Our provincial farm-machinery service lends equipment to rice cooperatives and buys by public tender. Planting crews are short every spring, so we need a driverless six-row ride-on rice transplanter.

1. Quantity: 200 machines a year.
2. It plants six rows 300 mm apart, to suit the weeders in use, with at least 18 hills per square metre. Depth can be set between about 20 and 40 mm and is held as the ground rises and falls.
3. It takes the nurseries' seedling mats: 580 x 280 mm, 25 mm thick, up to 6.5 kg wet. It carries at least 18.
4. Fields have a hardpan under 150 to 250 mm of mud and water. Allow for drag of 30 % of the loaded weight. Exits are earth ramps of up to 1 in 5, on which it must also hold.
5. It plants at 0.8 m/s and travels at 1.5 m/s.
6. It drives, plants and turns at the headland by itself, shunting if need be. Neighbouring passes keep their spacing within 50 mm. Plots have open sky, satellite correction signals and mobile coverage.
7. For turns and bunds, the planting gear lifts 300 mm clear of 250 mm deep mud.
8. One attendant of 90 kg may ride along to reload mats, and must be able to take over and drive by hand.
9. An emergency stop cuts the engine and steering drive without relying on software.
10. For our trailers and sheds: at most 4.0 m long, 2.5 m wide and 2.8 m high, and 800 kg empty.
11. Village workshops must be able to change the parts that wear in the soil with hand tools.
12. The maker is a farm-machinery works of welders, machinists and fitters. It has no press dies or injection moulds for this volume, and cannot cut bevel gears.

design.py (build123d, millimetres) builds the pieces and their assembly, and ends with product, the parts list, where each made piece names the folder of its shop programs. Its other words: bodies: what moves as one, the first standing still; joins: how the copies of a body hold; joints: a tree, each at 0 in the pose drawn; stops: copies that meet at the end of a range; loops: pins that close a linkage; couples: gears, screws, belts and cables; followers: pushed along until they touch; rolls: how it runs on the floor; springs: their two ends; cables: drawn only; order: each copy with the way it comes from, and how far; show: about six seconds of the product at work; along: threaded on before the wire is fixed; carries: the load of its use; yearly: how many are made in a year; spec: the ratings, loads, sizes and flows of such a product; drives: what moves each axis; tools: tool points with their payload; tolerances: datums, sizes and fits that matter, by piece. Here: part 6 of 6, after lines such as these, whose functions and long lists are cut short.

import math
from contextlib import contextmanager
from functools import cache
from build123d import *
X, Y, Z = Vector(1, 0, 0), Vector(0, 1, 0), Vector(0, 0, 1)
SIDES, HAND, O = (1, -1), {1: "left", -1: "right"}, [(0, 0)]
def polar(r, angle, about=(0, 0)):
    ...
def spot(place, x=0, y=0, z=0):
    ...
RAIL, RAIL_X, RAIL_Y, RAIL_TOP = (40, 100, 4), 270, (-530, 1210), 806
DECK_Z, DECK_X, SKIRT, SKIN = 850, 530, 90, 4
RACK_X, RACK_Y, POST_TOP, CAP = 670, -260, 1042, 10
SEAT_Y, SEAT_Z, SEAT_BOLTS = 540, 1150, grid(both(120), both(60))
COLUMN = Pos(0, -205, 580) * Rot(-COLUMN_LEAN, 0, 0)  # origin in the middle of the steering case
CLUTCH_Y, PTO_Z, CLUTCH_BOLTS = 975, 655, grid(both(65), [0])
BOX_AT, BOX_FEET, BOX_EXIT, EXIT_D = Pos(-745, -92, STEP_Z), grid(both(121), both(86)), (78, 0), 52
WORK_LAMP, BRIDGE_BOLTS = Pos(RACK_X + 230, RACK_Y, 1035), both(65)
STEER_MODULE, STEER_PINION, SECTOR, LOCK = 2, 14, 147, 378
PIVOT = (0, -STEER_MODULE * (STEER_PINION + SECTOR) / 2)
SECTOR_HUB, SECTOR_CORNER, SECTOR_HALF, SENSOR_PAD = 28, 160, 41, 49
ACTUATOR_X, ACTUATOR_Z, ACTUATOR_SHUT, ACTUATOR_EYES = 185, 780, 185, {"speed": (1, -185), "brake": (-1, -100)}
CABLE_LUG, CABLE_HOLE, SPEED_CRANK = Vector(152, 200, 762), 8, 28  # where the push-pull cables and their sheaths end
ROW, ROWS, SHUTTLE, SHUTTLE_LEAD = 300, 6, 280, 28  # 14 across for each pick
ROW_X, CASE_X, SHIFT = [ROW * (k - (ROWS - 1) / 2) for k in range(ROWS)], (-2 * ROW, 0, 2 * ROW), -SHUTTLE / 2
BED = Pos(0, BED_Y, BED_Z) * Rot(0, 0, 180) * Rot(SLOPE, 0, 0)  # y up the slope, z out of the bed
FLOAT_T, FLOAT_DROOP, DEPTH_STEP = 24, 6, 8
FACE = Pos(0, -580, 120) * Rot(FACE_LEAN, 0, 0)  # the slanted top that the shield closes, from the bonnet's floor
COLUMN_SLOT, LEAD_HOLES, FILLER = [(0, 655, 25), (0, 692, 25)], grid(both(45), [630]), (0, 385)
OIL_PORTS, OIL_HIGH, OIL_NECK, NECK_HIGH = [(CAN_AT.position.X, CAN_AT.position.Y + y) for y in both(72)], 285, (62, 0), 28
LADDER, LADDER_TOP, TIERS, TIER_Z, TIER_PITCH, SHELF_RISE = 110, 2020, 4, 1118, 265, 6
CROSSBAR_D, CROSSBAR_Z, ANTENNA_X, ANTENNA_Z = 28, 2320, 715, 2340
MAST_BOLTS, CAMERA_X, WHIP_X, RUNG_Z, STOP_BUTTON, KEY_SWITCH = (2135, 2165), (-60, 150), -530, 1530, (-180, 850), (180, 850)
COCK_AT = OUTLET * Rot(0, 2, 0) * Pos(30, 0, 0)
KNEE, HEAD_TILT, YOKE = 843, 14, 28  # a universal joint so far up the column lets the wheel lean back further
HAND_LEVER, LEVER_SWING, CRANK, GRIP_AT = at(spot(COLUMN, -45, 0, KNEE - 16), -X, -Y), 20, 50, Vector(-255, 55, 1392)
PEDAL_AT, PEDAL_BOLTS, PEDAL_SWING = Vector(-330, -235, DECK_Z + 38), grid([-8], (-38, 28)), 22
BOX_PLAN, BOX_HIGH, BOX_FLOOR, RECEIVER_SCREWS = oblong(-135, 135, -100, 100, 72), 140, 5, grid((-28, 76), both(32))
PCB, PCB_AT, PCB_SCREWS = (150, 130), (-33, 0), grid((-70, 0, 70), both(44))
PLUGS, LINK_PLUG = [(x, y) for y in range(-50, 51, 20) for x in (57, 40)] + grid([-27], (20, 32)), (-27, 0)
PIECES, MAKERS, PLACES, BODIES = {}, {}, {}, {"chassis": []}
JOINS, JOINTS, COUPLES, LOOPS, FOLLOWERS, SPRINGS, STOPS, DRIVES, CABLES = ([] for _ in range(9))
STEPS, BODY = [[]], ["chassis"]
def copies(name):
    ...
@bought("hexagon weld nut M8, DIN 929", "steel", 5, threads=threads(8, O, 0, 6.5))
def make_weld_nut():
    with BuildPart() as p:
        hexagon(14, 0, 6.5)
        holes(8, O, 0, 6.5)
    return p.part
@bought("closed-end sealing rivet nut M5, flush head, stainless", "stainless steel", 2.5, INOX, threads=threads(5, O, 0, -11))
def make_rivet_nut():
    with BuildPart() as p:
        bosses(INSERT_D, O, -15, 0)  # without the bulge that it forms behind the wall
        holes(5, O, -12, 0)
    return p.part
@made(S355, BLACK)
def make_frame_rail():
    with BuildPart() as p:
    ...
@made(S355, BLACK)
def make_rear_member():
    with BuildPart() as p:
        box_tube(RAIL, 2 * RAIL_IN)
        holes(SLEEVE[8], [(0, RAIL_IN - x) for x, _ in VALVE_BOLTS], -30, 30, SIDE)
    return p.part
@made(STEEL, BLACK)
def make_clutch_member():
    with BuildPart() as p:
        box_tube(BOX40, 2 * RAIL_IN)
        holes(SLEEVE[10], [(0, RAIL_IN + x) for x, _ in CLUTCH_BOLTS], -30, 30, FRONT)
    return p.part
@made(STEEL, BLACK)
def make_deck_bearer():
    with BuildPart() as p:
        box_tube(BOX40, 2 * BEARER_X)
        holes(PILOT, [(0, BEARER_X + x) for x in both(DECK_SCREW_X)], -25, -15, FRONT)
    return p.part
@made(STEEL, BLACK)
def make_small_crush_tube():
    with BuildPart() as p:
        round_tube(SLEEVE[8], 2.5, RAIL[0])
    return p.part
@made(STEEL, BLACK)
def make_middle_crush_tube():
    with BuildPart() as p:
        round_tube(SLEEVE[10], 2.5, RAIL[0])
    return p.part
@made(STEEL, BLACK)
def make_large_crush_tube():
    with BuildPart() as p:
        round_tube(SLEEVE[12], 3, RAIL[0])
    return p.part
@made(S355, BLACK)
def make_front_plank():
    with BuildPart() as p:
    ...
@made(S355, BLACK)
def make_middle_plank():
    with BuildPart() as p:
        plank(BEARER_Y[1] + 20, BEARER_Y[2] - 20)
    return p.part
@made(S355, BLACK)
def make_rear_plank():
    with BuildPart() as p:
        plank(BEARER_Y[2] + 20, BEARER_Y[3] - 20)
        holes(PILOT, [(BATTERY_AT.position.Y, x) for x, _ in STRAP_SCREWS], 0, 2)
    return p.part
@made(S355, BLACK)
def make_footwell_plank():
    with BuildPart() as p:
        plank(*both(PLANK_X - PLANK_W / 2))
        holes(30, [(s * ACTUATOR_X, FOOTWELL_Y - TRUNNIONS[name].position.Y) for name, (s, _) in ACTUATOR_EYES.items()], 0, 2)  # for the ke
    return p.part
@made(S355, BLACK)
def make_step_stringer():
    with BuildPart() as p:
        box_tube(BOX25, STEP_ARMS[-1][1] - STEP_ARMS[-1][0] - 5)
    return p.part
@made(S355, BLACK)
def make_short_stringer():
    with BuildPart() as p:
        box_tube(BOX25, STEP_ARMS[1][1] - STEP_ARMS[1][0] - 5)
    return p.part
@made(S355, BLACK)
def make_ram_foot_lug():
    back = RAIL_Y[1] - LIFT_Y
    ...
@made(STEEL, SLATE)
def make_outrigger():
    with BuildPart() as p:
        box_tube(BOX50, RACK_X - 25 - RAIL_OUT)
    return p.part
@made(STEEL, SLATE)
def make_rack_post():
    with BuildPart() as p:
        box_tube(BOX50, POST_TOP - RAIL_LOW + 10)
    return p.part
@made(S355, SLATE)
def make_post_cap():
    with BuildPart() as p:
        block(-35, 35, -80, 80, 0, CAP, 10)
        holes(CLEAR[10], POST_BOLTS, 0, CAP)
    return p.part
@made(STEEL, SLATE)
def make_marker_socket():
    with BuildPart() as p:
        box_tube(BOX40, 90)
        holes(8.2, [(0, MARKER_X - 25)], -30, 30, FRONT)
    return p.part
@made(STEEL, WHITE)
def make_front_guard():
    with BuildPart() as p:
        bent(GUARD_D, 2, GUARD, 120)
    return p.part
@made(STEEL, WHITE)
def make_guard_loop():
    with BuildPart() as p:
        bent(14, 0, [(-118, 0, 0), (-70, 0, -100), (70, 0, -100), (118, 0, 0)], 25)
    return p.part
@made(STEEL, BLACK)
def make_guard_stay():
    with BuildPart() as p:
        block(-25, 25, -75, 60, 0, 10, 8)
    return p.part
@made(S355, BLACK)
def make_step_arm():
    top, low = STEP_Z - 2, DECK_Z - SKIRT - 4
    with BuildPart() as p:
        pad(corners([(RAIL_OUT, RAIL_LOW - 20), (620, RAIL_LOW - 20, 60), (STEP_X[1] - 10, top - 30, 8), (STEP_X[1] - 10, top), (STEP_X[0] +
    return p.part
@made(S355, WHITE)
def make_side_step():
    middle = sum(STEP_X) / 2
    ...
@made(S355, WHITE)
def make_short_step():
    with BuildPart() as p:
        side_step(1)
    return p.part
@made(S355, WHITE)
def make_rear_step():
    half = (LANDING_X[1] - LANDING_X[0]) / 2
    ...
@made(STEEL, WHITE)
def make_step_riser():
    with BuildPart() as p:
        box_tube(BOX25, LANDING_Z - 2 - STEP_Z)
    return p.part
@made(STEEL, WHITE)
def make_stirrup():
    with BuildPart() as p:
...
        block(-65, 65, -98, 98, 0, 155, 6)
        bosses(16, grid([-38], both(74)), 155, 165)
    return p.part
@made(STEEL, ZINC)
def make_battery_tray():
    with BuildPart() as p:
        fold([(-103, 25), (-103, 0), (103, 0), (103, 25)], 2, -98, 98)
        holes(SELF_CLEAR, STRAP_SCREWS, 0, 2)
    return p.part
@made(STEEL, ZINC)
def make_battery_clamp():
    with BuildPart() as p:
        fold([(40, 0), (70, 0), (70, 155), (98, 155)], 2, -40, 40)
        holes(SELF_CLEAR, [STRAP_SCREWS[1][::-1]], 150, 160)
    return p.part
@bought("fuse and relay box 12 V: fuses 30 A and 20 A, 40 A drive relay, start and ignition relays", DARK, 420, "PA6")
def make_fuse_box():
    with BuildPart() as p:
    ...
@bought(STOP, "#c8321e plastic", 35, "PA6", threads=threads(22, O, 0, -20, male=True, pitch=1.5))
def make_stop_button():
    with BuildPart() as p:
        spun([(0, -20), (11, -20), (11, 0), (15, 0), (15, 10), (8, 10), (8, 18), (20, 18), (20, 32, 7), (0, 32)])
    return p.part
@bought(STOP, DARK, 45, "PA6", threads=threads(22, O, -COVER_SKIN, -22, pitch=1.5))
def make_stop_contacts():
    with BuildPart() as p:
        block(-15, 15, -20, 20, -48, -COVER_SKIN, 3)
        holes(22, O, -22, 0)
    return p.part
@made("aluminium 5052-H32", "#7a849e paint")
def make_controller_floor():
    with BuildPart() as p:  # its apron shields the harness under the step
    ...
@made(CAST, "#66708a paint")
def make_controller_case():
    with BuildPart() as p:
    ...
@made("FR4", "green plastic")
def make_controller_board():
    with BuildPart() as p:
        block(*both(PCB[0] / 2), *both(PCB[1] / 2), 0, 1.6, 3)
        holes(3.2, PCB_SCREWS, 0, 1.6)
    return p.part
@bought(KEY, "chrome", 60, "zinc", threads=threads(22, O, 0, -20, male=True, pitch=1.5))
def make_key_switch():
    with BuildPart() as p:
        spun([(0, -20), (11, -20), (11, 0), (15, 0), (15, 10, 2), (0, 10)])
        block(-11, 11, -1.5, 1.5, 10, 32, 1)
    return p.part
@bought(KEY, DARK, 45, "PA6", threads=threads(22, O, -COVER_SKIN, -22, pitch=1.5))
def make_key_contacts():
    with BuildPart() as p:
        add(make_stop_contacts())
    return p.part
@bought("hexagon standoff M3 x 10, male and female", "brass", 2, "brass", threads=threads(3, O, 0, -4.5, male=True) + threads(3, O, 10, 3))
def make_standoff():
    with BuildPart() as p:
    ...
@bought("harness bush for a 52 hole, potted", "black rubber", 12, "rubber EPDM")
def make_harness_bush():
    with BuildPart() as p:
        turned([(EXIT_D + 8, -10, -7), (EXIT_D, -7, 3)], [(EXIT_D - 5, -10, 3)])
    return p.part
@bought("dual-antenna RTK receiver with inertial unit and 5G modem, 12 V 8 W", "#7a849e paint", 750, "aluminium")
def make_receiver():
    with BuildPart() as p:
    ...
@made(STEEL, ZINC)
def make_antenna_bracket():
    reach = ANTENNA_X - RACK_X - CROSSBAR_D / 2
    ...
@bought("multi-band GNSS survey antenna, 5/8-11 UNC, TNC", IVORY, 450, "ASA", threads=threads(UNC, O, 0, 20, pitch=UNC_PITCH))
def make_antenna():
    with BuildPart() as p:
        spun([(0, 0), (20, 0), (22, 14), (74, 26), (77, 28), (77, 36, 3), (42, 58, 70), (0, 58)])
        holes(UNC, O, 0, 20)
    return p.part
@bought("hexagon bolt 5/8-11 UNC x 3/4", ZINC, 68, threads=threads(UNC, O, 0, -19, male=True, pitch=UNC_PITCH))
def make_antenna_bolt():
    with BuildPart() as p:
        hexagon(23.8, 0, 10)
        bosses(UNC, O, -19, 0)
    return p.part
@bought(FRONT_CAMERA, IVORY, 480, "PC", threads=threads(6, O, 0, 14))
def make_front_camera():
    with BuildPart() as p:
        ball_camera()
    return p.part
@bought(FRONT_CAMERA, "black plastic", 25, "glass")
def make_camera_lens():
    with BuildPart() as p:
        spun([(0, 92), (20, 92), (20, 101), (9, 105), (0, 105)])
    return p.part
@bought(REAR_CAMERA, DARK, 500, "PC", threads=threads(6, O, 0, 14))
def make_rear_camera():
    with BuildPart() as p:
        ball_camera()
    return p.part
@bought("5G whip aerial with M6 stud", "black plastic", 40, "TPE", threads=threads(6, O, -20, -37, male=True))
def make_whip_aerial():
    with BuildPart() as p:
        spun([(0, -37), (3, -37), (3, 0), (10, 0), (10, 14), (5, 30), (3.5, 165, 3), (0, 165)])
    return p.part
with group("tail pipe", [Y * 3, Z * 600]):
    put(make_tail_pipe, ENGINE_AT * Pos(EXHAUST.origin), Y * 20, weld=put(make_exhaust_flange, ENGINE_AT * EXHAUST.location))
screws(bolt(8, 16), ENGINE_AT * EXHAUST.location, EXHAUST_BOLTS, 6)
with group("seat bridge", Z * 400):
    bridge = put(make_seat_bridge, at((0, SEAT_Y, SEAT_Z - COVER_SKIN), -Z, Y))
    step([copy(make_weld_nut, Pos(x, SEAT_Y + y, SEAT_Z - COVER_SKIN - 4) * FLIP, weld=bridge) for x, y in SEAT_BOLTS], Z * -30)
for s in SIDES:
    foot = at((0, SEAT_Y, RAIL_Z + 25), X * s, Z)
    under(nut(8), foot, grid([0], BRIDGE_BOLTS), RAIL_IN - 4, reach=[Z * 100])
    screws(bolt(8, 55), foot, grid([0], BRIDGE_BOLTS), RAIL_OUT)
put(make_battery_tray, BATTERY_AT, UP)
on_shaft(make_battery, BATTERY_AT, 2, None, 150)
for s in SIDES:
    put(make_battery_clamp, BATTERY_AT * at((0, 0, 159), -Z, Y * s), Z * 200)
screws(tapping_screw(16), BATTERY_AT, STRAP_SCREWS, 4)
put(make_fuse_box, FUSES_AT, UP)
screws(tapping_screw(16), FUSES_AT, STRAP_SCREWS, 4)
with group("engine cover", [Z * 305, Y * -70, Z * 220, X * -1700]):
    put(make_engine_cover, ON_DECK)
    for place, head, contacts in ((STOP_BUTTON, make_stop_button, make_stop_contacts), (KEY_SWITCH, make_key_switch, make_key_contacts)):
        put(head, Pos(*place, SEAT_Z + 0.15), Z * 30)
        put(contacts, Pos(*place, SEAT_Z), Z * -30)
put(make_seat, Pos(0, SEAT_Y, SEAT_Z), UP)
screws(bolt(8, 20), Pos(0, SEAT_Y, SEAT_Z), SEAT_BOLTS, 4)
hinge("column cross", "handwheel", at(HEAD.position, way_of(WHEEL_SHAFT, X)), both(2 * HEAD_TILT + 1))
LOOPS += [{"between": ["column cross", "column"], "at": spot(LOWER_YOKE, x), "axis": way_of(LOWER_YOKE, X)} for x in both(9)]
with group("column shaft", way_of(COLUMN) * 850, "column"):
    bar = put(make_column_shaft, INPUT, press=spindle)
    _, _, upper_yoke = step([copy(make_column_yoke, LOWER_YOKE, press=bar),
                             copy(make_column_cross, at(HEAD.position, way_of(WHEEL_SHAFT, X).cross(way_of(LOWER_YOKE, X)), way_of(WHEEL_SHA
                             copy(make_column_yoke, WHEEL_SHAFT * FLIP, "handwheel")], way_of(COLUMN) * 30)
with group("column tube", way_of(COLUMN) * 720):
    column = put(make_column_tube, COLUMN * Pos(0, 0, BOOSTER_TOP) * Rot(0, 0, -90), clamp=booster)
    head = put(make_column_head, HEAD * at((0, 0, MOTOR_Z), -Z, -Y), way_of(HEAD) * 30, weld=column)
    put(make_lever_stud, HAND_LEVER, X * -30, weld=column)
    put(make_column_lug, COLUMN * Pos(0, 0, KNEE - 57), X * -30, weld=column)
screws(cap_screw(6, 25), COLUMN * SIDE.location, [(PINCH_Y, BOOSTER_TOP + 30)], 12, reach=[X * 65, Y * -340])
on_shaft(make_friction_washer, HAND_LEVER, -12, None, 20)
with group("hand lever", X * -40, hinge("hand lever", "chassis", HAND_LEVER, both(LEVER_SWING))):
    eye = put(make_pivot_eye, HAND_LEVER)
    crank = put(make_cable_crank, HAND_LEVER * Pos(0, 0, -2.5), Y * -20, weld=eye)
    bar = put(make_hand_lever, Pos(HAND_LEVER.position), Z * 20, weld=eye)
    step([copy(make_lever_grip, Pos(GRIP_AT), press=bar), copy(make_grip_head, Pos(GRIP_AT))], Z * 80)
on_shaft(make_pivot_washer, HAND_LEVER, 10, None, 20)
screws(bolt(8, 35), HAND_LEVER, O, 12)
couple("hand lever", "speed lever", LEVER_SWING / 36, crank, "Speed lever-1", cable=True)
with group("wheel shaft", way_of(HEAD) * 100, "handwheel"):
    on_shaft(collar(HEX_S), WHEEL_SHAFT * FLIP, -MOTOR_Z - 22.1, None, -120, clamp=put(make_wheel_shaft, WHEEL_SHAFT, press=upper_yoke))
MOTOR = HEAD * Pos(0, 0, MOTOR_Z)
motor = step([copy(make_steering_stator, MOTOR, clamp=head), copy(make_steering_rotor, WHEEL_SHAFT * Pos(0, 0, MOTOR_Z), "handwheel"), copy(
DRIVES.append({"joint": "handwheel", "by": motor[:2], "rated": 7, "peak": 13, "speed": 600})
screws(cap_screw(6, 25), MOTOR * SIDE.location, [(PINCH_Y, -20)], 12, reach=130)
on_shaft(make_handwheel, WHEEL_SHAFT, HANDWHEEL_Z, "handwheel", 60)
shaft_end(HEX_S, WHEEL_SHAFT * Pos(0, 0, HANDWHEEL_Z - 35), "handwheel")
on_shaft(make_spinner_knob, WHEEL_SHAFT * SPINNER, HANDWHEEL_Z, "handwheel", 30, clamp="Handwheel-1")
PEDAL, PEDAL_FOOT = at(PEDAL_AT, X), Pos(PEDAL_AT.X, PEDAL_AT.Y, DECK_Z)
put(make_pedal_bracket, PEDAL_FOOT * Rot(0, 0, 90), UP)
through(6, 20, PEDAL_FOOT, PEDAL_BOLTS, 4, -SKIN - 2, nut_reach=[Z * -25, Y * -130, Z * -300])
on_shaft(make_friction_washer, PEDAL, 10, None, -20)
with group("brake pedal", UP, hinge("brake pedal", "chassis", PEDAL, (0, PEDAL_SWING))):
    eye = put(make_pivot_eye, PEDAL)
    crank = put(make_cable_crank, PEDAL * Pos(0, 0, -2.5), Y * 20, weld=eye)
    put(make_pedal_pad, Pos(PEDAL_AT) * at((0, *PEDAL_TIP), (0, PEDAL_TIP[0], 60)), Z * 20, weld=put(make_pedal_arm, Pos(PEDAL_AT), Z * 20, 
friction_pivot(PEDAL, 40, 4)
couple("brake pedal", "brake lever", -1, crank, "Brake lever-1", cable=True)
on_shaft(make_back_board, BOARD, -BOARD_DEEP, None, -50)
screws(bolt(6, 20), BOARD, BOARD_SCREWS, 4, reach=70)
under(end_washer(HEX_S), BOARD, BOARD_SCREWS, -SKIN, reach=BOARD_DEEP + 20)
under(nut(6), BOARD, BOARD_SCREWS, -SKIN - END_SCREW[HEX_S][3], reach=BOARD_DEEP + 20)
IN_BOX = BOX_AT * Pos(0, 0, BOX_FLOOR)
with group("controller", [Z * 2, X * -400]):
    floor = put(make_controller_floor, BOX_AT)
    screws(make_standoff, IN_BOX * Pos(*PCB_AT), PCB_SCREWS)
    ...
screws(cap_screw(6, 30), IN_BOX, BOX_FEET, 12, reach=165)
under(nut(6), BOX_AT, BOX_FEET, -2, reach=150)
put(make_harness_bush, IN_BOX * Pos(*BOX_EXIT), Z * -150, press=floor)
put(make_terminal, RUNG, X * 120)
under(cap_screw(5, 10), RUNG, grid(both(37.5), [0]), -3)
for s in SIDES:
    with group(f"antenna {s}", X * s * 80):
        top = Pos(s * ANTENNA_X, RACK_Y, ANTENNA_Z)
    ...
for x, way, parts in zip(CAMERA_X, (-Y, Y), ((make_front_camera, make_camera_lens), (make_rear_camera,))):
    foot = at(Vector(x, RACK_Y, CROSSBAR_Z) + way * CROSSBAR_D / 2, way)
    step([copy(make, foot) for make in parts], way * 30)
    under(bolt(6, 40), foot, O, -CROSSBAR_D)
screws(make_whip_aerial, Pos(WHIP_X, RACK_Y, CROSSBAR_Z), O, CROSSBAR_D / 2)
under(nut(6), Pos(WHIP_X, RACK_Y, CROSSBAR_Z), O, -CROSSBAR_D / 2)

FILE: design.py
# ================================================================ harness and hoses
def lead(d, *points, finish="black rubber"):
    """Points lie on the chassis, or are (body, point)."""
    stops = [(q[0], Vector(q[1])) if isinstance(q, tuple) and isinstance(q[0], str) else ("chassis", Vector(q)) for q in points]
    runs = [b[1] - a[1] for a, b in zip(stops, stops[1:])]
    ways = [(u + v).normalized() for u, v in zip([runs[0], *runs], [*runs, runs[-1]])]
    CABLES.append({"d": d, "finish": finish, "through": [[body, q, way] for (body, q), way in zip(stops, ways)]})


def bundled(k, route, pitch=7):
    """The way of the k-th lead in a bundle."""
    return [Vector(q) + Vector(k % 4 - 1.5, k // 4 - 1, (k + k // 4) % 4 - 1.5) * pitch for q in route]


EXIT = spot(BOX_AT, *BOX_EXIT)
UNDER_STEP = [(EXIT.X + 12, EXIT.Y, 765), (EXIT.X + 70, EXIT.Y, 735), (-520, EXIT.Y, 735), (-430, EXIT.Y, 775)]
FORWARD, REARWARD = UNDER_STEP, [*UNDER_STEP, (-415, -30, 785), (-415, 60, 785), (-415, 520, 785), (-415, 620, 785)]
TOP, GAP_Z = ON_DECK * FACE, RAIL_TOP + 10
FROM_BOARD = [
    (FORWARD, [(-170, -140, 812), (-147, -120, 784), ("brake actuator", (-147, -86, ACTUATOR_Z))]),
    (FORWARD, [(-100, -225, 815), (90, -245, 810), (147, -210, 784), ("speed actuator", (147, -171, ACTUATOR_Z))]),
    (FORWARD, [(-170, -250, 805), (-100, -400, 760), (-15, -425, 700), spot(COLUMN, 0, PIVOT[1] - 34, SENSOR_PAD + 10)]),
    (FORWARD, [(-70, -160, 815), (-36, -160, 835), (-36, -158, 875), (-36, -105, 1150), (10, -85, 1240), spot(TOP, 41, 626, -20), spot(TOP, 41, 626, 20), spot(MOTOR, 30, -92, -50)]),
    (FORWARD, [(-70, -148, 815), (-38, -148, 835), (-38, -146, 875), (-38, -95, 1150), (-46, -70, 1250), spot(TOP, -50, 634, -20), spot(TOP, -50, 634, 6), (-80, -30, 1345), (-95, 30, 1358), ("hand lever", GRIP_AT + Vector(50, 2, -36)), ("hand lever", GRIP_AT + Vector(4, 11, -18)), ("hand lever", GRIP_AT + Y * 11)]),
    *[(FORWARD, [(-70, -190, 812), (8 * s - 6, -183, 832), (8 * s - 6, -180, 875), (45 * s, -112, 1190), spot(TOP, 55 * s, 540, 10), spot(TOP, 78 * s, 420, 55), spot(TOP, 85 * s, 310, 66)]) for s in SIDES],
    (FORWARD, [(-100, -262, 826), (200, -240, 820), (255, -228, GAP_Z), (315, -215, GAP_Z), (430, -208, 770), (520, -212, 742), (640, -216, 762), (670, -220, 830), (676, -222, 970), (740, -236, 1015),
               (860, -215, 1030), (900, -208, 1065), spot(WORK_LAMP, 0, 28, 42)]),
    (REARWARD, [(-395, 760, 765), (-330, 900, 682), (-200, 940, 682), (-46, 950, PTO_Z)]),
    (REARWARD, [(-400, 800, 785), (-350, 940, 790), (-315, 1060, 822), (-235, 1180, 865), (-213, 1228, 868), (-213, 1231, 841)]),
    *[(REARWARD, [(-340, y, 814), (-280, y + 4, 816), (-255, y + 14, 845), (-262, y + 60, 882), (-290, y + 88, 885), (-317, y + 90, 885)]) for y in (675, 695)],  # supply; relays and stop loop
    (REARWARD, [(-408, 800, 794), (-358, 940, 798), (-318, 1060, 835), (-215, 1215, 930), (-156, 1266, 975), spot(LIFT_SENSOR, 34, 0, 27)]),
    (REARWARD, [(-416, 800, 794), (-366, 940, 798), (-326, 1060, 830), (-290, 1200, 850), (-225, 1300, 850), ("lower link", (-140, 1400, 795)), *[("lower link", (-121, y, 790)) for y in (1480, 1700, 1780)],
                ("planter", (-160, 1860, 700)), ("planter", (-125, 1915, 545)), ("planter", (-112, 1945, 482)), ("planter", (-90, 1990, 462)), ("planter", (-84, 2035, 458)), ("planter", (-55, 2048, 478)), ("planter", (-42, 2040, 490)), ("planter", (42, 2040, 490)), ("planter", (62, 2080, 470)),
                ("planter", (64, 2140, 404)), ("planter", spot(FLOAT_SENSOR, 34, 0, 27))])]
for k, (route, branch) in enumerate(FROM_BOARD):
    over_rail = [(x, -150 + 8 * k, GAP_Z) for x in (-330, -290, -240) if route is FORWARD]  # side by side between rail and plank
    lead(6, *[spot(IN_BOX * Pos(*PCB_AT), *PLUGS[k], z) for z in (20, 55)], *[spot(IN_BOX, *polar(17, 345 - 360 * k / len(PLUGS), BOX_EXIT), z) for z in (55, 10, -16)], *bundled(k, route), *over_rail, *branch)
lead(5, spot(IN_BOX, -60, 0, 18), spot(IN_BOX, -60, 0, BOX_HIGH), spot(IN_BOX, -52, 0, BOX_HIGH + 24), spot(IN_BOX, -19, 0, BOX_HIGH + 32))
lead(8, (-317, 757, 865), (-285, 752, 868), (-240, 720, 845), (-226, 660, 822), (-224, 460, 800), (-210, 385, 795), (-60, 280, 794), (-45, 20, 796), (0, -60, 790), (42, -105, 805), (38, -135, 835), (38, -132, 875),
     (48, -70, 1150), spot(TOP, 50, 631, -25), spot(TOP, 50, 631, 20), spot(MOTOR, 46, -88, -48))  # steering motor's power
lead(5, (-350, 800, 910), (-335, 805, 960), (-230, 835, 1010), (-182, 850, 1065), (*STOP_BUTTON, SEAT_Z - 48))
lead(8, (-317, 802, 870), (-270, 800, 872), (-120, 750, 870), (-50, 690, 865), (-50, 647, 860))  # ignition, start and charge
for k, (start, finish) in enumerate((([(339, 718, 1012), (285, 745, 1010)], "red rubber"), ([(339, 866, 1012), (285, 850, 1010)], "black rubber"), ([(*KEY_SWITCH, SEAT_Z - 48), (190, 850, 1060)], "black rubber"))):
    z = DECK_Z + 6 + 9 * k  # battery plus, battery minus and the key switch reach the fuse box along the deck, behind the tail pipe
    lead(8, *start, (255, 830 + 12 * k, 950), (225, 905, z + 12), (150, 922, z), (-150, 922, z), (-240, 890, z + 6), (-275, 826, z + 16), (-317, 820, z + 18), finish=finish)
lead(10, (339, 718, 1012), (280, 718, 1008), (245, 725, 950), (200, 720, 850), (115, 678, 814), (70, 670, 810), finish="red rubber")  # starter
lead(10, (339, 866, 1012), (280, 860, 1008), (220, 835, 950), (170, 780, 760), (135, 715, 675), (108, 685, 667))  # earth

UP_RACK = [(-645, -95, 1022), (-648, -110, 1075), *[(-668, -122, z) for z in (1160, 1350, 1750, 1940)], (-668, -112, 2000), (-668, -125, 2045), (-664, -215, 2100), (-655, -232, 2190)]
ALONG_BAR = [(-610, -250, 2260), (-540, RACK_Y, 2293), (-440, RACK_Y, 2293), (-150, RACK_Y, 2293)]
for k, (route, branch) in enumerate([
        (ALONG_BAR, [(-85, -285, 2290), (CAMERA_X[0], -300, 2279)]),
        (ALONG_BAR + [(60, RACK_Y, 2293)], [(125, -235, 2290), (CAMERA_X[1], -220, 2279)]),
        (ALONG_BAR + [(440, RACK_Y, 2293), (540, RACK_Y, 2293)], [(620, -232, 2280), (700, -212, 2310), (ANTENNA_X, -212, ANTENNA_Z + 20)]),
        ([], [(-690, -215, 2280), (-ANTENNA_X, -212, ANTENNA_Z + 20)]),
        ([], [(-590, -238, 2280), (WHIP_X - 10, -236, 2332), (WHIP_X, -250, 2341)])]):
    lead(5, spot(IN_BOX, 67, 8 * k - 16, BOX_HIGH + 25), *bundled(k, UP_RACK + route, 5.5), *branch)
lead(6, spot(IN_BOX, 66, 28, BOX_HIGH + 25), (-635, -62, 1015), (-612, -100, 1075), (-640, -150, 1180), (-645, -195, 1340), (-650, -210, RUNG_Z - 112))  # terminal

# Oil runs from the lift pump through the booster to the valve, and from there to the ram or back to the tank on the deck, which feeds the HST's pumps.
lead(12, (140, -22, 705), (135, -120, 715), (115, -250, 728), spot(COLUMN, 45, -120, 129), spot(COLUMN, 16, -90, 129), spot(COLUMN, 16, -56, 129))
lead(12, spot(COLUMN, -16, -56, 129), spot(COLUMN, -16, -90, 129), spot(COLUMN, -50, -120, 129), (-135, -250, 722), (-210, -100, 690), (-222, 100, 680), (-222, 1050, 682), (-218, 1170, 676), (-213, 1225, 685), (-213, 1231, 721))
lead(12, (-177, 1250, 756), (-177, 1305, 772), (-155, 1350, 870), (-90, 1345, 900), ("ram", (-62, 1315, 835)), ("ram", (-35, 1308, 806)))
lead(12, (-177, 1231, 721), (-180, 1222, 680), (-212, 1160, 655), (-218, 1050, 655), (-218, 400, 658), (-222, 0, 655), (-245, -72, 655), (-320, -92, 660), (-390, -160, 668), (-428, -205, 720),
     (*OIL_PORTS[1], 790), (*OIL_PORTS[1], DECK_Z - 26))
lead(12, (*OIL_PORTS[0], DECK_Z - 26), (*OIL_PORTS[0], 790), (-400, -360, 710), (-280, -355, 680), (-140, -345, 730), (0, -330, 790), (130, -280, 780), (158, -190, 725), (168, -100, 695), (170, -22, 690))
lead(8, spot(ON_DECK * COCK_AT, z=24), spot(ON_DECK * COCK_AT, z=40), (30, -176, 862), (30, -170, 835), (62, -130, 803), (62, -60, 795), (60, 220, 795), (-20, 385, 830), (-50, 455, 900), (-50, 465, 960))  # fuel
# Push-pull cables: hand lever to the HST's lever, and pedal to the brake's.
LUG_X, LUG_Y, LUG_Z = CABLE_LUG
lead(5, ("hand lever", spot(HAND_LEVER, CRANK)), spot(COLUMN, -45, -38, KNEE - 55), spot(TOP, -41, 627, -8), (-30, -85, 1230), (-22, -108, 1120), (-20, -176, 880), (-20, -180, 835), (30, -195, 790), (90, -130, 782),
     (90, 0, 785), (88, 230, 778), (118, 268, 768), (LUG_X, 240, LUG_Z), CABLE_LUG, ("speed lever", spot(TRUNNIONS["speed"], SPEED_CRANK, 0, 31)))
lead(5, ("brake pedal", spot(PEDAL, CRANK)), (PEDAL_AT.X, PEDAL_AT.Y + CRANK, DECK_Z + 10), (PEDAL_AT.X, PEDAL_AT.Y + CRANK, DECK_Z - 14), (-305, -183, GAP_Z), (-252, -176, GAP_Z), (-228, -140, 795), (-228, -60, 790),
     (-228, 170, 790), (-218, 250, 776), (-185, 268, 768), (-LUG_X, 240, LUG_Z), (-LUG_X, LUG_Y, LUG_Z), ("brake lever", spot(TRUNNIONS["brake"], -CRANK, 0, 31)))


if __name__ == "__main__":
    assembly = Compound(children=[
        *copies("Frame rail"),  # Frame rail
        *copies("Rear member"),  # Rear member
        *copies("Clutch member"),  # Clutch member
        *copies("Middle crush tube"),  # Middle crush tube
        *copies("Small crush tube"),  # Small crush tube
        *copies("Large crush tube"),  # Large crush tube
        *copies("Engine cradle"),  # Engine cradle
        *copies("Steering cradle"),  # Steering cradle
        *copies("Actuator lug"),  # Actuator lug
        *copies("Deck bearer"),  # Deck bearer
        *copies("Front plank"),  # Front plank
        *copies("Middle plank"),  # Middle plank
        *copies("Rear plank"),  # Rear plank
        *copies("Footwell plank"),  # Footwell plank
        *copies("Lift tower"),  # Lift tower
        *copies("Ram foot lug"),  # Ram foot lug
        *copies("Outrigger"),  # Outrigger
        *copies("Rack post"),  # Rack post
        *copies("Post cap"),  # Post cap
        *copies("Guard stay"),  # Guard stay
        *copies("Step post"),  # Step post
        *copies("Marker socket"),  # Marker socket
        *copies("Front guard"),  # Front guard
        *copies("Step beam"),  # Step beam
        *copies("Guard loop"),  # Guard loop
        *copies("Step arm"),  # Step arm
        *copies("Short stringer"),  # Short stringer
        *copies("Short step"),  # Short step
        *copies("Stirrup"),  # Stirrup
        *copies("Stirrup tread"),  # Stirrup tread
        *copies("Step riser"),  # Step riser
        *copies("Rear step"),  # Rear step
        *copies("Handrail stay"),  # Handrail stay
        *copies("Handrail post"),  # Handrail post
        *copies("Inner grip"),  # Inner grip
        *copies("Side grip"),  # Side grip
        *copies("Drum hanger"),  # Drum hanger
        *copies("Step stringer"),  # Step stringer
        *copies("Side step"),  # Side step
        *copies("Handrail"),  # Handrail
        *copies("Board strap"),  # Board strap
        *copies("Short strap"),  # Short strap
        *copies("Lamp arm"),  # Lamp arm
        *copies("Marker holder"),  # Marker holder
        *copies("Peg"),  # Peg
        *copies("Cable lug"),  # Cable lug
        *copies("Tube plug"),  # Tube plug
        *copies("Steering case"),  # Steering case
        *copies("Bearing 205 outer"),  # Bearing 205 outer
        *copies("Bearing 205 inner"),  # Bearing 205 inner
        *copies("Sector shaft"),  # Sector shaft
        *copies("Steering sector"),  # Steering sector
        *copies("Spacer 22x13"),  # Spacer 22x13
        *copies("Dowel 6x20"),  # Dowel 6x20
        *copies("Steering cover"),  # Steering cover
        *copies("Dowel 12x40"),  # Dowel 12x40
        *copies("Magnet screw"),  # Magnet screw
        *copies("Cap screw M8x25"),  # Cap screw M8x25
        *copies("Angle sensor"),  # Angle sensor
        *copies("Cap screw M5x16"),  # Cap screw M5x16
        *copies("Drop arm"),  # Drop arm
        *copies("Large washer M10"),  # Large washer M10
        *copies("Bolt M10x20"),  # Bolt M10x20
        *copies("Booster"),  # Booster
        *copies("Booster shaft"),  # Booster shaft
        *copies("Steering pinion"),  # Steering pinion
        *copies("Bolt M8x16"),  # Bolt M8x16
        *copies("Tie rod"),  # Tie rod
        *copies("Thin nut M12"),  # Thin nut M12
        *copies("Ball socket"),  # Ball socket
        *copies("Ball stud"),  # Ball stud
        *copies("Gearbox right"),  # Gearbox right
        *copies("Countershaft"),  # Countershaft
        *copies("Mitre gear"),  # Mitre gear
        *copies("Elbow case"),  # Elbow case
        *copies("Cap screw M8x20"),  # Cap screw M8x20
        *copies("Sealing cap"),  # Sealing cap
        *copies("Brake shaft"),  # Brake shaft
        *copies("Spur wheel"),  # Spur wheel
        *copies("Spur pinion"),  # Spur pinion
        *copies("Differential"),  # Differential
        *copies("Final wheel"),  # Final wheel
        *copies("Spacer 22x42"),  # Spacer 22x42
        *copies("Clamp collar 22"),  # Clamp collar 22
        *copies("Gearbox left"),  # Gearbox left
        *copies("Cap screw M8x30"),  # Cap screw M8x30
        *copies("Hst case"),  # Hst case
        *copies("Hst output"),  # Hst output
        *copies("Hst input"),  # Hst input
        *copies("Hst trunnion"),  # Hst trunnion
        *copies("Bolt M10x30"),  # Bolt M10x30
        *copies("Brake case"),  # Brake case
        *copies("Brake plates"),  # Brake plates
        *copies("Brake lever"),  # Brake lever
        *copies("Axle tube"),  # Axle tube
        *copies("Axle hanger"),  # Axle hanger
        *copies("Axle flange"),  # Axle flange
        *copies("Axle end"),  # Axle end
        *copies("Bolt M8x20"),  # Bolt M8x20
        *copies("Half shaft"),  # Half shaft
        *copies("Kingpin housing"),  # Kingpin housing
        *copies("Kingpin bush"),  # Kingpin bush
        *copies("Wiper ring"),  # Wiper ring
        *copies("Gear bearing outer"),  # Gear bearing outer
        *copies("Gear bearing inner"),  # Gear bearing inner
        *copies("Sleeve gear"),  # Sleeve gear
        *copies("Spring pan"),  # Spring pan
        *copies("Knuckle case"),  # Knuckle case
        *copies("Crown wheel"),  # Crown wheel
        *copies("Spacer 22x86"),  # Spacer 22x86
        *copies("Knuckle lid"),  # Knuckle lid
        *copies("Bolt M8x25"),  # Bolt M8x25
        *copies("Front stub axle"),  # Front stub axle
        *copies("Swivel post"),  # Swivel post
        *copies("Steering arm"),  # Steering arm
        *copies("Kingpin"),  # Kingpin
        *copies("Bevel pinion"),  # Bevel pinion
        *copies("Thrust washer"),  # Thrust washer
        *copies("Suspension spring"),  # Suspension spring
        *copies("Hst pulley"),  # Hst pulley
        *copies("Propeller shaft"),  # Propeller shaft
        *copies("Sprocket 38x22"),  # Sprocket 38x22
        *copies("Bearing carrier"),  # Bearing carrier
        *copies("Bevel case"),  # Bevel case
        *copies("Rear differential"),  # Rear differential
        *copies("Bevel lid"),  # Bevel lid
        *copies("Long rear shaft"),  # Long rear shaft
        *copies("Long axle tube"),  # Long axle tube
        *copies("Rear axle end"),  # Rear axle end
        *copies("Drop case"),  # Drop case
        *copies("Bearing 207 outer"),  # Bearing 207 outer
        *copies("Bearing 207 inner"),  # Bearing 207 inner
        *copies("Spacer 22x28"),  # Spacer 22x28
        *copies("Rear stub axle"),  # Rear stub axle
        *copies("Bull wheel"),  # Bull wheel
        *copies("Grease cap"),  # Grease cap
        *copies("Drop cover"),  # Drop cover
        *copies("Shaft seal 45"),  # Shaft seal 45
        *copies("Short rear shaft"),  # Short rear shaft
        *copies("Short axle tube"),  # Short axle tube
        *copies("Lock nut M12"),  # Lock nut M12
        *copies("Bolt M12x65"),  # Bolt M12x65
        *copies("Engine mount"),  # Engine mount
        *copies("Lock nut M10"),  # Lock nut M10
        *copies("Engine"),  # Engine
        *copies("Crankshaft"),  # Crankshaft
        *copies("Engine pulley"),  # Engine pulley
        *copies("Drive belt"),  # Drive belt
        *copies("Front hub"),  # Front hub
        *copies("Front disc"),  # Front disc
        *copies("Front rim"),  # Front rim
        *copies("Front tyre"),  # Front tyre
        *copies("Rear hub"),  # Rear hub
        *copies("Rear spider"),  # Rear spider
        *copies("Rear rim"),  # Rear rim
        *copies("Rear tyre"),  # Rear tyre
        *copies("Large washer M12"),  # Large washer M12
        *copies("Bolt M12x25"),  # Bolt M12x25
        *copies("Speed lever"),  # Speed lever
        *copies("Large washer M6"),  # Large washer M6
        *copies("Bolt M6x16"),  # Bolt M6x16
        *copies("Actuator case"),  # Actuator case
        *copies("Actuator rod"),  # Actuator rod
        *copies("Shoulder screw"),  # Shoulder screw
        *copies("Lift valve"),  # Lift valve
        *copies("Bolt M8x90"),  # Bolt M8x90
        *copies("Lock nut M8"),  # Lock nut M8
        *copies("Link tie"),  # Link tie
        *copies("Link tube"),  # Link tube
        *copies("Link eye"),  # Link eye
        *copies("Ram head lug"),  # Ram head lug
        *copies("Ram barrel"),  # Ram barrel
        *copies("Ram rod"),  # Ram rod
        *copies("Tower pin"),  # Tower pin
        *copies("Link pin"),  # Link pin
        *copies("Position sensor"),  # Position sensor
        *copies("Sensor lever"),  # Sensor lever
        *copies("Cap screw M5x25"),  # Cap screw M5x25
        *copies("Hitch mast"),  # Hitch mast
        *copies("Hitch eye"),  # Hitch eye
        *copies("Roll sleeve"),  # Roll sleeve
        *copies("Spring anchor"),  # Spring anchor
        *copies("Clutch case"),  # Clutch case
        *copies("Clutch input"),  # Clutch input
        *copies("Clutch output"),  # Clutch output
        *copies("Sprocket 15x22"),  # Sprocket 15x22
        *copies("Sprocket 11x22"),  # Sprocket 11x22
        *copies("Bolt M10x55"),  # Bolt M10x55
        *copies("Take off chain"),  # Take off chain
        *copies("Planter beam"),  # Planter beam
        *copies("Headstock"),  # Headstock
        *copies("Roll pin"),  # Roll pin
        *copies("Feed bracket"),  # Feed bracket
        *copies("Case lug"),  # Case lug
        *copies("Rail arm"),  # Rail arm
        *copies("Roll stop"),  # Roll stop
        *copies("Mudguard"),  # Mudguard
        *copies("Rail guard"),  # Rail guard
        *copies("Platform post"),  # Platform post
        *copies("Platform bar"),  # Platform bar
        *copies("Upper brace"),  # Upper brace
        *copies("Lower brace"),  # Lower brace
        *copies("Input shaft"),  # Input shaft
        *copies("Feed case"),  # Feed case
        *copies("Feed chain"),  # Feed chain
        *copies("Cap screw M6x30"),  # Cap screw M6x30
        *copies("Lock nut M6"),  # Lock nut M6
        *copies("Bolt M10x90"),  # Bolt M10x90
        *copies("Chain case"),  # Chain case
        *copies("Bearing 202 outer"),  # Bearing 202 outer
        *copies("Bearing 202 inner"),  # Bearing 202 inner
        *copies("Sprocket 15x14"),  # Sprocket 15x14
        *copies("Planting chain"),  # Planting chain
        *copies("Planter shaft"),  # Planter shaft
        *copies("Left guide rail"),  # Left guide rail
        *copies("Right guide rail"),  # Right guide rail
        *copies("Slide shoe"),  # Slide shoe
        *copies("Shuttle bracket"),  # Shuttle bracket
        *copies("Shuttle foot"),  # Shuttle foot
        *copies("Shuttle screw"),  # Shuttle screw
        *copies("Shuttle nut"),  # Shuttle nut
        *copies("Shuttle bearing"),  # Shuttle bearing
        *copies("Bolt M6x12"),  # Bolt M6x12
        *copies("Feed shaft"),  # Feed shaft
        *copies("Rotor shaft"),  # Rotor shaft
        *copies("Spacer 14x93"),  # Spacer 14x93
        *copies("Rotor case"),  # Rotor case
        *copies("Shaft seal 30"),  # Shaft seal 30
        *copies("Sun gear"),  # Sun gear
        *copies("Dowel 10x40"),  # Dowel 10x40
        *copies("Idler gear"),  # Idler gear
        *copies("Arm shaft"),  # Arm shaft
        *copies("Planet gear"),  # Planet gear
        *copies("Rotor cover"),  # Rotor cover
        *copies("Cap screw M5x20"),  # Cap screw M5x20
        *copies("Set screw M8x10"),  # Set screw M8x10
        *copies("Arm lid"),  # Arm lid
        *copies("Right cam"),  # Right cam
        *copies("Planting arm"),  # Planting arm
        *copies("Pusher fork"),  # Pusher fork
        *copies("Dowel 5x16"),  # Dowel 5x16
        *copies("Pusher spring"),  # Pusher spring
        *copies("Rod collar"),  # Rod collar
        *copies("Pusher buffer"),  # Pusher buffer
        *copies("Rod seal"),  # Rod seal
        *copies("Push rod"),  # Push rod
        *copies("Push tip"),  # Push tip
        *copies("Claw"),  # Claw
        *copies("Cap screw M4x8"),  # Cap screw M4x8
        *copies("Cap screw M3x16"),  # Cap screw M3x16
        *copies("Left cam"),  # Left cam
        *copies("Cap screw M6x55"),  # Cap screw M6x55
        *copies("Upper runner"),  # Upper runner
        *copies("Lower runner"),  # Lower runner
        *copies("Platform lane"),  # Platform lane
        *copies("Tapping screw 13"),  # Tapping screw 13
        *copies("Feed roller"),  # Feed roller
        *copies("Feed lever"),  # Feed lever
        *copies("Feed hub"),  # Feed hub
        *copies("Feed belt"),  # Feed belt
        *copies("Roller journal"),  # Roller journal
        *copies("Platform cheek"),  # Platform cheek
        *copies("Tapping screw 19"),  # Tapping screw 19
        *copies("Retainer bar"),  # Retainer bar
        *copies("Mat retainer"),  # Mat retainer
        *copies("Slatted extension"),  # Slatted extension
        *copies("Float"),  # Float
        *copies("Rivet nut"),  # Rivet nut
        *copies("Float bracket"),  # Float bracket
        *copies("Cap screw M5x12"),  # Cap screw M5x12
        *copies("Cardan yoke"),  # Cardan yoke
        *copies("Cardan cross"),  # Cardan cross
        *copies("Cardan tube"),  # Cardan tube
        *copies("Cardan slider"),  # Cardan slider
        *copies("Roll retainer"),  # Roll retainer
        *copies("Bolt M12x30"),  # Bolt M12x30
        *copies("Balance spring"),  # Balance spring
        *copies("Front deck"),  # Front deck
        *copies("Bonnet"),  # Bonnet
        *copies("Fuel tank"),  # Fuel tank
        *copies("Tank insert"),  # Tank insert
        *copies("Tank bracket"),  # Tank bracket
        *copies("Fuel cock"),  # Fuel cock
        *copies("Tapping screw 16"),  # Tapping screw 16
        *copies("Oil tank"),  # Oil tank
        *copies("Tank barb"),  # Tank barb
        *copies("Breather cap"),  # Breather cap
        *copies("Rear deck"),  # Rear deck
        *copies("Shield"),  # Shield
        *copies("Left headlamp"),  # Left headlamp
        *copies("Right headlamp"),  # Right headlamp
        *copies("Fuel cap"),  # Fuel cap
        *copies("Centre marker"),  # Centre marker
        *copies("Floor mat"),  # Floor mat
        *copies("Short tread"),  # Short tread
        *copies("Step tread"),  # Step tread
        *copies("Canister"),  # Canister
        *copies("Can plug"),  # Can plug
        *copies("Drum tap"),  # Drum tap
        *copies("Ladder plate"),  # Ladder plate
        *copies("Ladder tube"),  # Ladder tube
        *copies("Ladder rung"),  # Ladder rung
        *copies("Shelf arm"),  # Shelf arm
        *copies("Shelf rail"),  # Shelf rail
        *copies("Shelf"),  # Shelf
        *copies("Bolt M10x35"),  # Bolt M10x35
        *copies("Seedling mat"),  # Seedling mat
        *copies("Crossbar"),  # Crossbar
        *copies("Friction washer"),  # Friction washer
        *copies("Pivot eye"),  # Pivot eye
        *copies("Marker arm"),  # Marker arm
        *copies("Marker tab"),  # Marker tab
        *copies("Side marker"),  # Side marker
        *copies("Bolt M8x40"),  # Bolt M8x40
        *copies("Pivot washer"),  # Pivot washer
        *copies("Bolt M8x80"),  # Bolt M8x80
        *copies("Work lamp"),  # Work lamp
        *copies("Bolt M8x35"),  # Bolt M8x35
        *copies("Exhaust flange"),  # Exhaust flange
        *copies("Tail pipe"),  # Tail pipe
        *copies("Seat bridge"),  # Seat bridge
        *copies("Weld nut"),  # Weld nut
        *copies("Bolt M8x55"),  # Bolt M8x55
        *copies("Battery tray"),  # Battery tray
        *copies("Battery"),  # Battery
        *copies("Battery clamp"),  # Battery clamp
        *copies("Fuse box"),  # Fuse box
        *copies("Engine cover"),  # Engine cover
        *copies("Stop button"),  # Stop button
        *copies("Stop contacts"),  # Stop contacts
        *copies("Key switch"),  # Key switch
        *copies("Key contacts"),  # Key contacts
        *copies("Seat"),  # Seat
        *copies("Column shaft"),  # Column shaft
        *copies("Column yoke"),  # Column yoke
        *copies("Column cross"),  # Column cross
        *copies("Column tube"),  # Column tube
        *copies("Column head"),  # Column head
        *copies("Lever stud"),  # Lever stud
        *copies("Column lug"),  # Column lug
        *copies("Cap screw M6x25"),  # Cap screw M6x25
        *copies("Cable crank"),  # Cable crank
        *copies("Hand lever"),  # Hand lever
        *copies("Lever grip"),  # Lever grip
        *copies("Grip head"),  # Grip head
        *copies("Wheel shaft"),  # Wheel shaft
        *copies("Clamp collar 14"),  # Clamp collar 14
        *copies("Steering stator"),  # Steering stator
        *copies("Steering rotor"),  # Steering rotor
        *copies("Steering driver"),  # Steering driver
        *copies("Handwheel"),  # Handwheel
        *copies("Spinner knob"),  # Spinner knob
        *copies("Pedal bracket"),  # Pedal bracket
        *copies("Bolt M6x20"),  # Bolt M6x20
        *copies("Pedal arm"),  # Pedal arm
        *copies("Pedal pad"),  # Pedal pad
        *copies("Back board"),  # Back board
        *copies("Controller floor"),  # Controller floor
        *copies("Standoff"),  # Standoff
        *copies("Controller board"),  # Controller board
        *copies("Cap screw M3x6"),  # Cap screw M3x6
        *copies("Controller case"),  # Controller case
        *copies("Receiver"),  # Receiver
        *copies("Cap screw M4x10"),  # Cap screw M4x10
        *copies("Harness bush"),  # Harness bush
        *copies("Terminal"),  # Terminal
        *copies("Cap screw M5x10"),  # Cap screw M5x10
        *copies("Antenna bracket"),  # Antenna bracket
        *copies("Antenna"),  # Antenna
        *copies("Antenna bolt"),  # Antenna bolt
        *copies("Bolt M6x40"),  # Bolt M6x40
        *copies("Front camera"),  # Front camera
        *copies("Camera lens"),  # Camera lens
        *copies("Rear camera"),  # Rear camera
        *copies("Whip aerial"),  # Whip aerial
    ])

AFLOAT, HANGING = ({f"float {k + 1}": angle for k in range(len(CASE_X))} for angle in (-FLOAT_DROOP, 0))
SETTLED = {f"{hand} knuckle.slide": 0 for hand in HAND.values()}
product = {
    "name": "Driverless six-row rice transplanter",
    "yearly": 200,

    "pieces": {name: PIECES[name] for name in PLACES},
    "bodies": BODIES,
    "joins": JOINS,
    "joints": JOINTS,
    "stops": STOPS,
    "loops": LOOPS,
    "couples": COUPLES,
    "followers": FOLLOWERS,
    "springs": SPRINGS,
    "drives": DRIVES,
    "rolls": {"along": [0, -1, 0], "driven_by": "left rear wheel",
              "wheels": [[f"{hand} rear wheel", f"Rear tyre-{k + 1}"] for k, hand in enumerate(HAND.values())]},
    "tools": [{"on": "Platform lane-3", "at": spot(BED, 0, 450), "payload_kg": 78}],  # twelve wet mats
    "carries": [{"on": ["Seat-1"], "newtons": 900}, {"on": [f"Shelf-{k + 1}" for k in range(2 * TIERS)], "newtons": 510},
                {"on": [f"Platform lane-{k + 1}" for k in range(ROWS)], "newtons": 765}],
    # Rails: 12 V from the battery (33 Ah) and the engine's 20 A alternator, switched on by the key. Fuse 30 A and the 40 A drive relay: steering motor (15 A peak).
    #   Fuse 20 A: controller board, with 5 V 0.5 A (sensors) and 3.3 V 0.3 A (processor, CAN) made on it.
    # Steering motor and its encoder: own driver; power lead from the drive relay, CAN lead from the board.
    # Speed and brake actuators (3 A each) and their potentiometers: one H-bridge and one analogue input each, five-core leads.
    # Lift valve (2 x 1.7 A), planting clutch (3 A), lamps (4 A), start and ignition relays: low-side switches, each with its lead.
    # Steering angle, lift height and centre float sensors, and the grip's buttons: analogue inputs. The board trims the lift valve by the float's angle, which holds the planting depth.
    # Antennas, cameras, aerial and terminal: leads to the receiver, which is on CAN.
    # Stop button: in series with the drive and ignition relays' coils, so it cuts the steering motor and the engine; the board then brakes.
    "cables": CABLES,
    "tolerances": {"together": [["Gearbox left", "Gearbox right"], ["Steering case", "Steering cover"], ["Drop case", "Drop cover"],
                                ["Bevel case", "Bevel lid"], ["Knuckle case", "Knuckle lid"], ["Rotor case", "Rotor cover"]]},  # their dowel holes are reamed through both halves
    "order": STEPS[0],
    "spec": {"grams": 700000, "volts": 12,  # empty, with the guidance kit; estimated by groups
             "flows": [{"of": "petrol", "bar": 0.03, "in": spot(ON_DECK * FACE, *FILLER, 120), "out": spot(ON_DECK * COCK_AT, z=27), "bore": 3}]},
    "show": [{"move": AFLOAT, "seconds": 0.4},
             {"move": {"left rear wheel": 130, "engine": 3600, "speed": 30, "planter": 0, "left knuckle.slide": 8, "right knuckle.slide": 0}, "seconds": 3, "steady": True},
             {"move": {"speed": 0, "brake": 25, "lift": 92, "planter": 0, **SETTLED, "marker pointer": 90, "marker arm": 60, **HANGING}, "seconds": 1.2},
             {"move": {"handwheel": LOCK, "planter": 6, **SETTLED}, "seconds": 1},
             {"move": {"handwheel": 0, "planter": 0, "brake": 0, "lift": 0, "marker pointer": 0, "marker arm": 0, **SETTLED, **AFLOAT}, "seconds": 1.2}],
}
